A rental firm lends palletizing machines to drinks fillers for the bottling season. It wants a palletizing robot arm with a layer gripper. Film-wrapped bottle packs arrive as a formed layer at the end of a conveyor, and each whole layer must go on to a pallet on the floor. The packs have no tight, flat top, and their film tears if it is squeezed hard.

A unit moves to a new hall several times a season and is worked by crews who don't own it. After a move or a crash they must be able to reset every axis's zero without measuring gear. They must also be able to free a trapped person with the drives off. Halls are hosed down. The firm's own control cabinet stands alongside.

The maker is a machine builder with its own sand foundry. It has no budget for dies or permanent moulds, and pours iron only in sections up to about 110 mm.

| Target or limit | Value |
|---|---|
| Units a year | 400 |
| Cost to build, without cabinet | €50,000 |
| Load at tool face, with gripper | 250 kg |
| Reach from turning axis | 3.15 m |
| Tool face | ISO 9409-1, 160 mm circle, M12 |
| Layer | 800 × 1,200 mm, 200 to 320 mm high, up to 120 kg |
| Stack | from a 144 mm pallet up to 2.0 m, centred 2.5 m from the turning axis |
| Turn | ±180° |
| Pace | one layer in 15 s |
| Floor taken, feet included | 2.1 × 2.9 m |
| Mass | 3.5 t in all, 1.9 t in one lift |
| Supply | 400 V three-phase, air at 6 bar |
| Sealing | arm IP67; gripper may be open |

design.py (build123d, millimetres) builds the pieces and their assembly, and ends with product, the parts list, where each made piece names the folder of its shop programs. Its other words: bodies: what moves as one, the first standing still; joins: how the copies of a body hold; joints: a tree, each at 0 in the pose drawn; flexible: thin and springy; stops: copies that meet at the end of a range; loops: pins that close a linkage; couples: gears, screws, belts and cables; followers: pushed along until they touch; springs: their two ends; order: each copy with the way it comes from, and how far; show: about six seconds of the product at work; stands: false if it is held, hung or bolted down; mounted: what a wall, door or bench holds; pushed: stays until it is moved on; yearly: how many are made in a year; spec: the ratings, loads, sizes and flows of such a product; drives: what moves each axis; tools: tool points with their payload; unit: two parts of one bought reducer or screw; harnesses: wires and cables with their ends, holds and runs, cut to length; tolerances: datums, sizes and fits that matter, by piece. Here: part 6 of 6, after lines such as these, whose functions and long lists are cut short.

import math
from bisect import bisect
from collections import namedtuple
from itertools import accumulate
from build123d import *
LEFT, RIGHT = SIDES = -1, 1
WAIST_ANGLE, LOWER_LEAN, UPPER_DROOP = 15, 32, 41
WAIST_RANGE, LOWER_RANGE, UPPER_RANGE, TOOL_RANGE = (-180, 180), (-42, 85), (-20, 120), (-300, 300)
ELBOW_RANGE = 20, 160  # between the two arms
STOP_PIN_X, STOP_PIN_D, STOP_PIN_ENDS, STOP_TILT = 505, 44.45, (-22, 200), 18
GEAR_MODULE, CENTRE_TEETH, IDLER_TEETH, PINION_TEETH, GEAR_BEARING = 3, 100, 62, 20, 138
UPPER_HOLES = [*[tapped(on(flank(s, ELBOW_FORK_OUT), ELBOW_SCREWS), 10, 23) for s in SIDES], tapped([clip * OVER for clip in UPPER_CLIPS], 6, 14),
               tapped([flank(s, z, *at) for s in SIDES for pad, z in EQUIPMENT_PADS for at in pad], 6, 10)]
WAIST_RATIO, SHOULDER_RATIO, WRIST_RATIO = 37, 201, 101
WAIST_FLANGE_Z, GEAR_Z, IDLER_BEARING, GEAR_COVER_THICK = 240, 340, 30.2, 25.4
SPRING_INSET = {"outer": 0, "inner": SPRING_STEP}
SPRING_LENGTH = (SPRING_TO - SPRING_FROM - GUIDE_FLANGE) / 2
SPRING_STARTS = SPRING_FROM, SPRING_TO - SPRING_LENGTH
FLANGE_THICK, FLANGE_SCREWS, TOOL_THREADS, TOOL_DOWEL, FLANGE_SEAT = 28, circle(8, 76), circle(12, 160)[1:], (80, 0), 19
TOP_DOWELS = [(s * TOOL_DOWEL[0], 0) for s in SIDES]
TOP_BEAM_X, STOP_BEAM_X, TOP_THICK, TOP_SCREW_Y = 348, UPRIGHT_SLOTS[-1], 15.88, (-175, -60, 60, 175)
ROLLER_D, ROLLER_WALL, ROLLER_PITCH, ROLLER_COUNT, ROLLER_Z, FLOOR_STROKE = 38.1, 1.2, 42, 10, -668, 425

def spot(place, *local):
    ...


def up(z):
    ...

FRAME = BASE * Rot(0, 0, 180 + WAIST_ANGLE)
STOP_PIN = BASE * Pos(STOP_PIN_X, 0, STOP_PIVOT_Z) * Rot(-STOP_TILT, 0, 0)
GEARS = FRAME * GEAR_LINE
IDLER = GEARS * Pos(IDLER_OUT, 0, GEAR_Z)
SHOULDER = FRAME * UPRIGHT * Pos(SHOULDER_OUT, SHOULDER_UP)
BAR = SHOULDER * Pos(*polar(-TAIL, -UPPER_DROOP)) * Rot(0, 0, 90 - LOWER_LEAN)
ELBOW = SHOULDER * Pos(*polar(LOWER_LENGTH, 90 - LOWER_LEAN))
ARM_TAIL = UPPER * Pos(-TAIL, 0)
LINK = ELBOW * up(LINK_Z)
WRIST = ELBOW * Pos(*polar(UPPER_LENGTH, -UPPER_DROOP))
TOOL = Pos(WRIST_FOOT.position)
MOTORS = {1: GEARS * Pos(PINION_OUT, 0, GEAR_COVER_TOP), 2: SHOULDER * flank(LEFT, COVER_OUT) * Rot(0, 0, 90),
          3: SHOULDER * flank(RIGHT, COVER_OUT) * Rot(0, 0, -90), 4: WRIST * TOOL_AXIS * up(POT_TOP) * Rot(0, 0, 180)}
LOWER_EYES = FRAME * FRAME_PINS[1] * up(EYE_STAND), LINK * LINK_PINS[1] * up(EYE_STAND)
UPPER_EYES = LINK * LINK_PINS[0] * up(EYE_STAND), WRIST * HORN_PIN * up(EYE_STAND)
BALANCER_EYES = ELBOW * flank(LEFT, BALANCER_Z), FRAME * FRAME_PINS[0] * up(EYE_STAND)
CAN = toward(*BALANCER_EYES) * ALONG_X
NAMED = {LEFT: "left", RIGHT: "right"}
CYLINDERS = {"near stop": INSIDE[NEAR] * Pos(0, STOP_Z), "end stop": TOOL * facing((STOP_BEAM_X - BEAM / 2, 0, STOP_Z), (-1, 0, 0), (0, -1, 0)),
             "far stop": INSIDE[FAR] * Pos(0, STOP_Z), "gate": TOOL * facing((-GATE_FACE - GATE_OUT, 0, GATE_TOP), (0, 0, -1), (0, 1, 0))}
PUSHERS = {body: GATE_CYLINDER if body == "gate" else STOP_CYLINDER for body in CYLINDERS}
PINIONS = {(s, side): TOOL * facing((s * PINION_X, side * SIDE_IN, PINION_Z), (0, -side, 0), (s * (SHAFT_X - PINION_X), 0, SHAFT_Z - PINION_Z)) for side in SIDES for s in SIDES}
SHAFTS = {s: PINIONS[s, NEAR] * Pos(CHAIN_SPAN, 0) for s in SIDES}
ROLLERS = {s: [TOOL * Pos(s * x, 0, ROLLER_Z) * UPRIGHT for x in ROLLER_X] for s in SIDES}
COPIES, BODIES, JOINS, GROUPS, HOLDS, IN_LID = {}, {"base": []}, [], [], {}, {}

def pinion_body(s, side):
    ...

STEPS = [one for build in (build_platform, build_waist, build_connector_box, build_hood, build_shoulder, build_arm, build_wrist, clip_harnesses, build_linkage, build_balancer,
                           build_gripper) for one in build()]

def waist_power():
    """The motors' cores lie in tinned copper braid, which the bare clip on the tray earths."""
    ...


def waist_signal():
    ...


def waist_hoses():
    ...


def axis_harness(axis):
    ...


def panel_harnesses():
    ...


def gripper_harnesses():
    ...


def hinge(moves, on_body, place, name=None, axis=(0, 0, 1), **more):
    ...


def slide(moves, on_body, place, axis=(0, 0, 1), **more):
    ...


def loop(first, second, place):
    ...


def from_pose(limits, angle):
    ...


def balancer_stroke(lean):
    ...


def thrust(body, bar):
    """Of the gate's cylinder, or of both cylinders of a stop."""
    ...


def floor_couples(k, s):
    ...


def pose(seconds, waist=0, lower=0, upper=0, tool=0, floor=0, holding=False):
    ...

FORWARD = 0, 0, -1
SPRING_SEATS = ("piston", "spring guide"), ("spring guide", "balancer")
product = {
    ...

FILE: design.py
    "joints": [
        # Axes 2 and 3 limit each other; "after" gives for each a setting of the other at which it has its whole range
        hinge("frame", "base", FRAME * up(WAIST_FLANGE_Z), "axis 1", range=from_pose(WAIST_RANGE, WAIST_ANGLE)),
        hinge("lower arm", "frame", SHOULDER, "axis 2", FORWARD, range=from_pose(LOWER_RANGE, LOWER_LEAN), after={"axis 3": 20 - UPPER_DROOP}),
        hinge("crank", "frame", SHOULDER, "axis 3", FORWARD, range=from_pose(UPPER_RANGE, UPPER_DROOP), after={"axis 2": 50 - LOWER_LEAN}),
        hinge("upper arm", "lower arm", ELBOW, "elbow", range=from_pose(ELBOW_RANGE, 90 + LOWER_LEAN - UPPER_DROOP)), hinge("wrist", "upper arm", WRIST),
        hinge("gripper", "wrist", TOOL, "axis 4", range=from_pose(TOOL_RANGE, -WAIST_ANGLE)),
        hinge("parallel bar", "crank", BAR), hinge("link", "upper arm", LINK), hinge("lower rod", "frame", LOWER_EYES[0]), hinge("upper rod", "link", UPPER_EYES[0]),
        hinge("balancer", "upper arm", BALANCER_EYES[0]), slide("piston", "balancer", CAN, range=[balancer_stroke(0), balancer_stroke(LOWER_RANGE[1])]),
        slide("spring guide", "balancer", CAN, range=[balancer_stroke(0) / 2, balancer_stroke(LOWER_RANGE[1]) / 2]),
        hinge("centre gear", "frame", GEARS * up(GEAR_Z)), hinge("idler", "frame", IDLER),
        hinge("stop pin", "base", STOP_PIN, axis=(1, 0, 0), range=[0, 2 * STOP_TILT]),
        *[hinge(f"rotor {axis}", "wrist" if axis == 4 else "frame", place) for axis, place in MOTORS.items()],
        *[slide(body, "gripper", place, range=[0, PUSHERS[body].stroke]) for body, place in CYLINDERS.items()],
        *[slide(f"{NAMED[s]} floor", "gripper", ROLLERS[s][0], (s, 0, 0), range=[0, FLOOR_STROKE]) for s in SIDES],
        *[hinge(f"{NAMED[s]} shaft", "gripper", SHAFTS[s]) for s in SIDES],
        *[hinge(pinion_body(s, side), "gripper", place, axis=(0, 0, -side)) for (s, side), place in PINIONS.items()],
        *[hinge(f"{NAMED[s]} roller {k}", f"{NAMED[s]} floor", place) for s in SIDES for k, place in enumerate(ROLLERS[s], 1)],
    ],
    "loops": [loop("parallel bar", "upper arm", ARM_TAIL), loop("lower rod", "link", LOWER_EYES[1]), loop("upper rod", "wrist", UPPER_EYES[1]), loop("piston", "frame", BALANCER_EYES[1])],
    "couples": [
        {"follows": "centre gear", "drive": "axis 1", "ratio": WAIST_RATIO, "between": ["Centre gear-1", "Waist carrier-1"], "unit": True},
        {"follows": "idler", "drive": "centre gear", "ratio": -CENTRE_TEETH / IDLER_TEETH, "between": ["Idler gear-1", "Centre gear-1"]},
        {"follows": "rotor 1", "drive": "idler", "ratio": -IDLER_TEETH / PINION_TEETH, "between": ["Waist pinion-1", "Idler gear-1"]},
        {"follows": "rotor 2", "drive": "axis 2", "ratio": SHOULDER_RATIO, "between": ["Shoulder input gear-1", "Shoulder carrier-1"], "unit": True},
        {"follows": "rotor 3", "drive": "axis 3", "ratio": -SHOULDER_RATIO, "between": ["Shoulder input gear-2", "Shoulder carrier-2"], "unit": True},
        {"follows": "rotor 4", "drive": "axis 4", "ratio": WRIST_RATIO, "between": ["Wrist input gear-1", "Wrist carrier-1"], "unit": True},
        {"follows": "spring guide", "drive": "piston", "ratio": 0.5, "between": ["Spring guide-1", "Balancer rod-1"]},  # no teeth: two equal spring packs move it
        # Each cross shaft turns both pinions of its half of the floor; the far pinion's mesh with its rack is not listed
        *[one for k, s in enumerate(SIDES, 1) for one in floor_couples(k, s)],
    ],
    "springs": [{"copy": f"{name.capitalize()} spring-{k}", "from": [first, spot(CAN, 0, 0, start + inset)], "to": [second, spot(CAN, 0, 0, start + SPRING_LENGTH - inset)]}
                for name, inset in SPRING_INSET.items() for k, (start, (first, second)) in enumerate(zip(SPRING_STARTS, SPRING_SEATS), 1)],
    "stops": [{"joint": "stop pin", "at": angle, "between": ["Stop pin-1", "Base-1"]} for angle in (0, 2 * STOP_TILT)],
    "followers": [{"joint": "stop pin", "between": ["Stop pin-1", "Frame-1"], "pushed": True}],
    "drives": [
        # With 250 kg the parallelograms put 7.7 kNm at most on axis 2, of which the balancer takes 3.8, and 1.8 kNm on axis 3.
        {"joint": "axis 1", "by": ["Main motor stator-1", "Main motor rotor-1"], "rated": 4300, "peak": 10800, "speed": 95, "brake": True},
        *[{"joint": f"axis {k}", "by": [f"Main motor stator-{k}", f"Main motor rotor-{k}"], "rated": 4900, "peak": 12250, "speed": 95, "brake": True} for k in (2, 3)],
        {"joint": "axis 4", "by": ["Wrist motor stator-1", "Wrist motor rotor-1"], "rated": 550, "peak": 1500, "speed": 240, "brake": True},
        *[{"joint": f"{NAMED[s]} floor", "by": [f"Gear motor-{k}", f"Gear motor shaft-{k}"], "rated": 350, "peak": 520, "speed": 250, "brake": True} for k, s in enumerate(SIDES, 1)],
        *[{"joint": body, "by": [BODIES[body][0].replace("yoke", "body"), BODIES[body][0]], "rated": thrust(body, 4.5), "peak": thrust(body, 6), "speed": 200} for body in PUSHERS],
    ],
    "tools": [{"on": "Tool flange-1", "at": spot(TOOL), "payload_kg": 250}],  # with the gripper
    "harnesses": [*panel_harnesses(), waist_power(), waist_signal(), *waist_hoses(), *map(axis_harness, MOTORS), *gripper_harnesses()],
    "tolerances": {"Top plate": {"general": "ISO 2768-mK", "datums": [[0, TOOL_DOWEL[0] + 20, TOP_THICK], *[[x, y, TOP_THICK / 2] for x, y in TOP_DOWELS]],
                                 "features": [{"at": [x, y, TOP_THICK / 2], "size": "H7", "position": 0.06} for x, y in TOP_DOWELS]}},
    "order": GROUPS + STEPS,
    "show": [pose(1.0, holding=True), pose(0.8, 0, -20, -30, holding=True), pose(1.6, -100, 12, -12, 100, holding=True), pose(0.8, -100, 28, 18, 100, holding=True),
             pose(1.7, -100, 28, 18, 100, FLOOR_STROKE, holding=True), pose(0.9, -100, -12, -42, 100, FLOOR_STROKE), pose(1.7)],
    "stands": False,
    "mounted": [f"Platform foot-{k}" for k in range(1, 5)],
    # IP67 holds for the arm; the gripper is open, and both work inside a fence
    "spec": {"grams": 3_095_000, "volts": 400, "ip": 67, "mates": [["Tool flange-1", "PCD 160"]]},
}
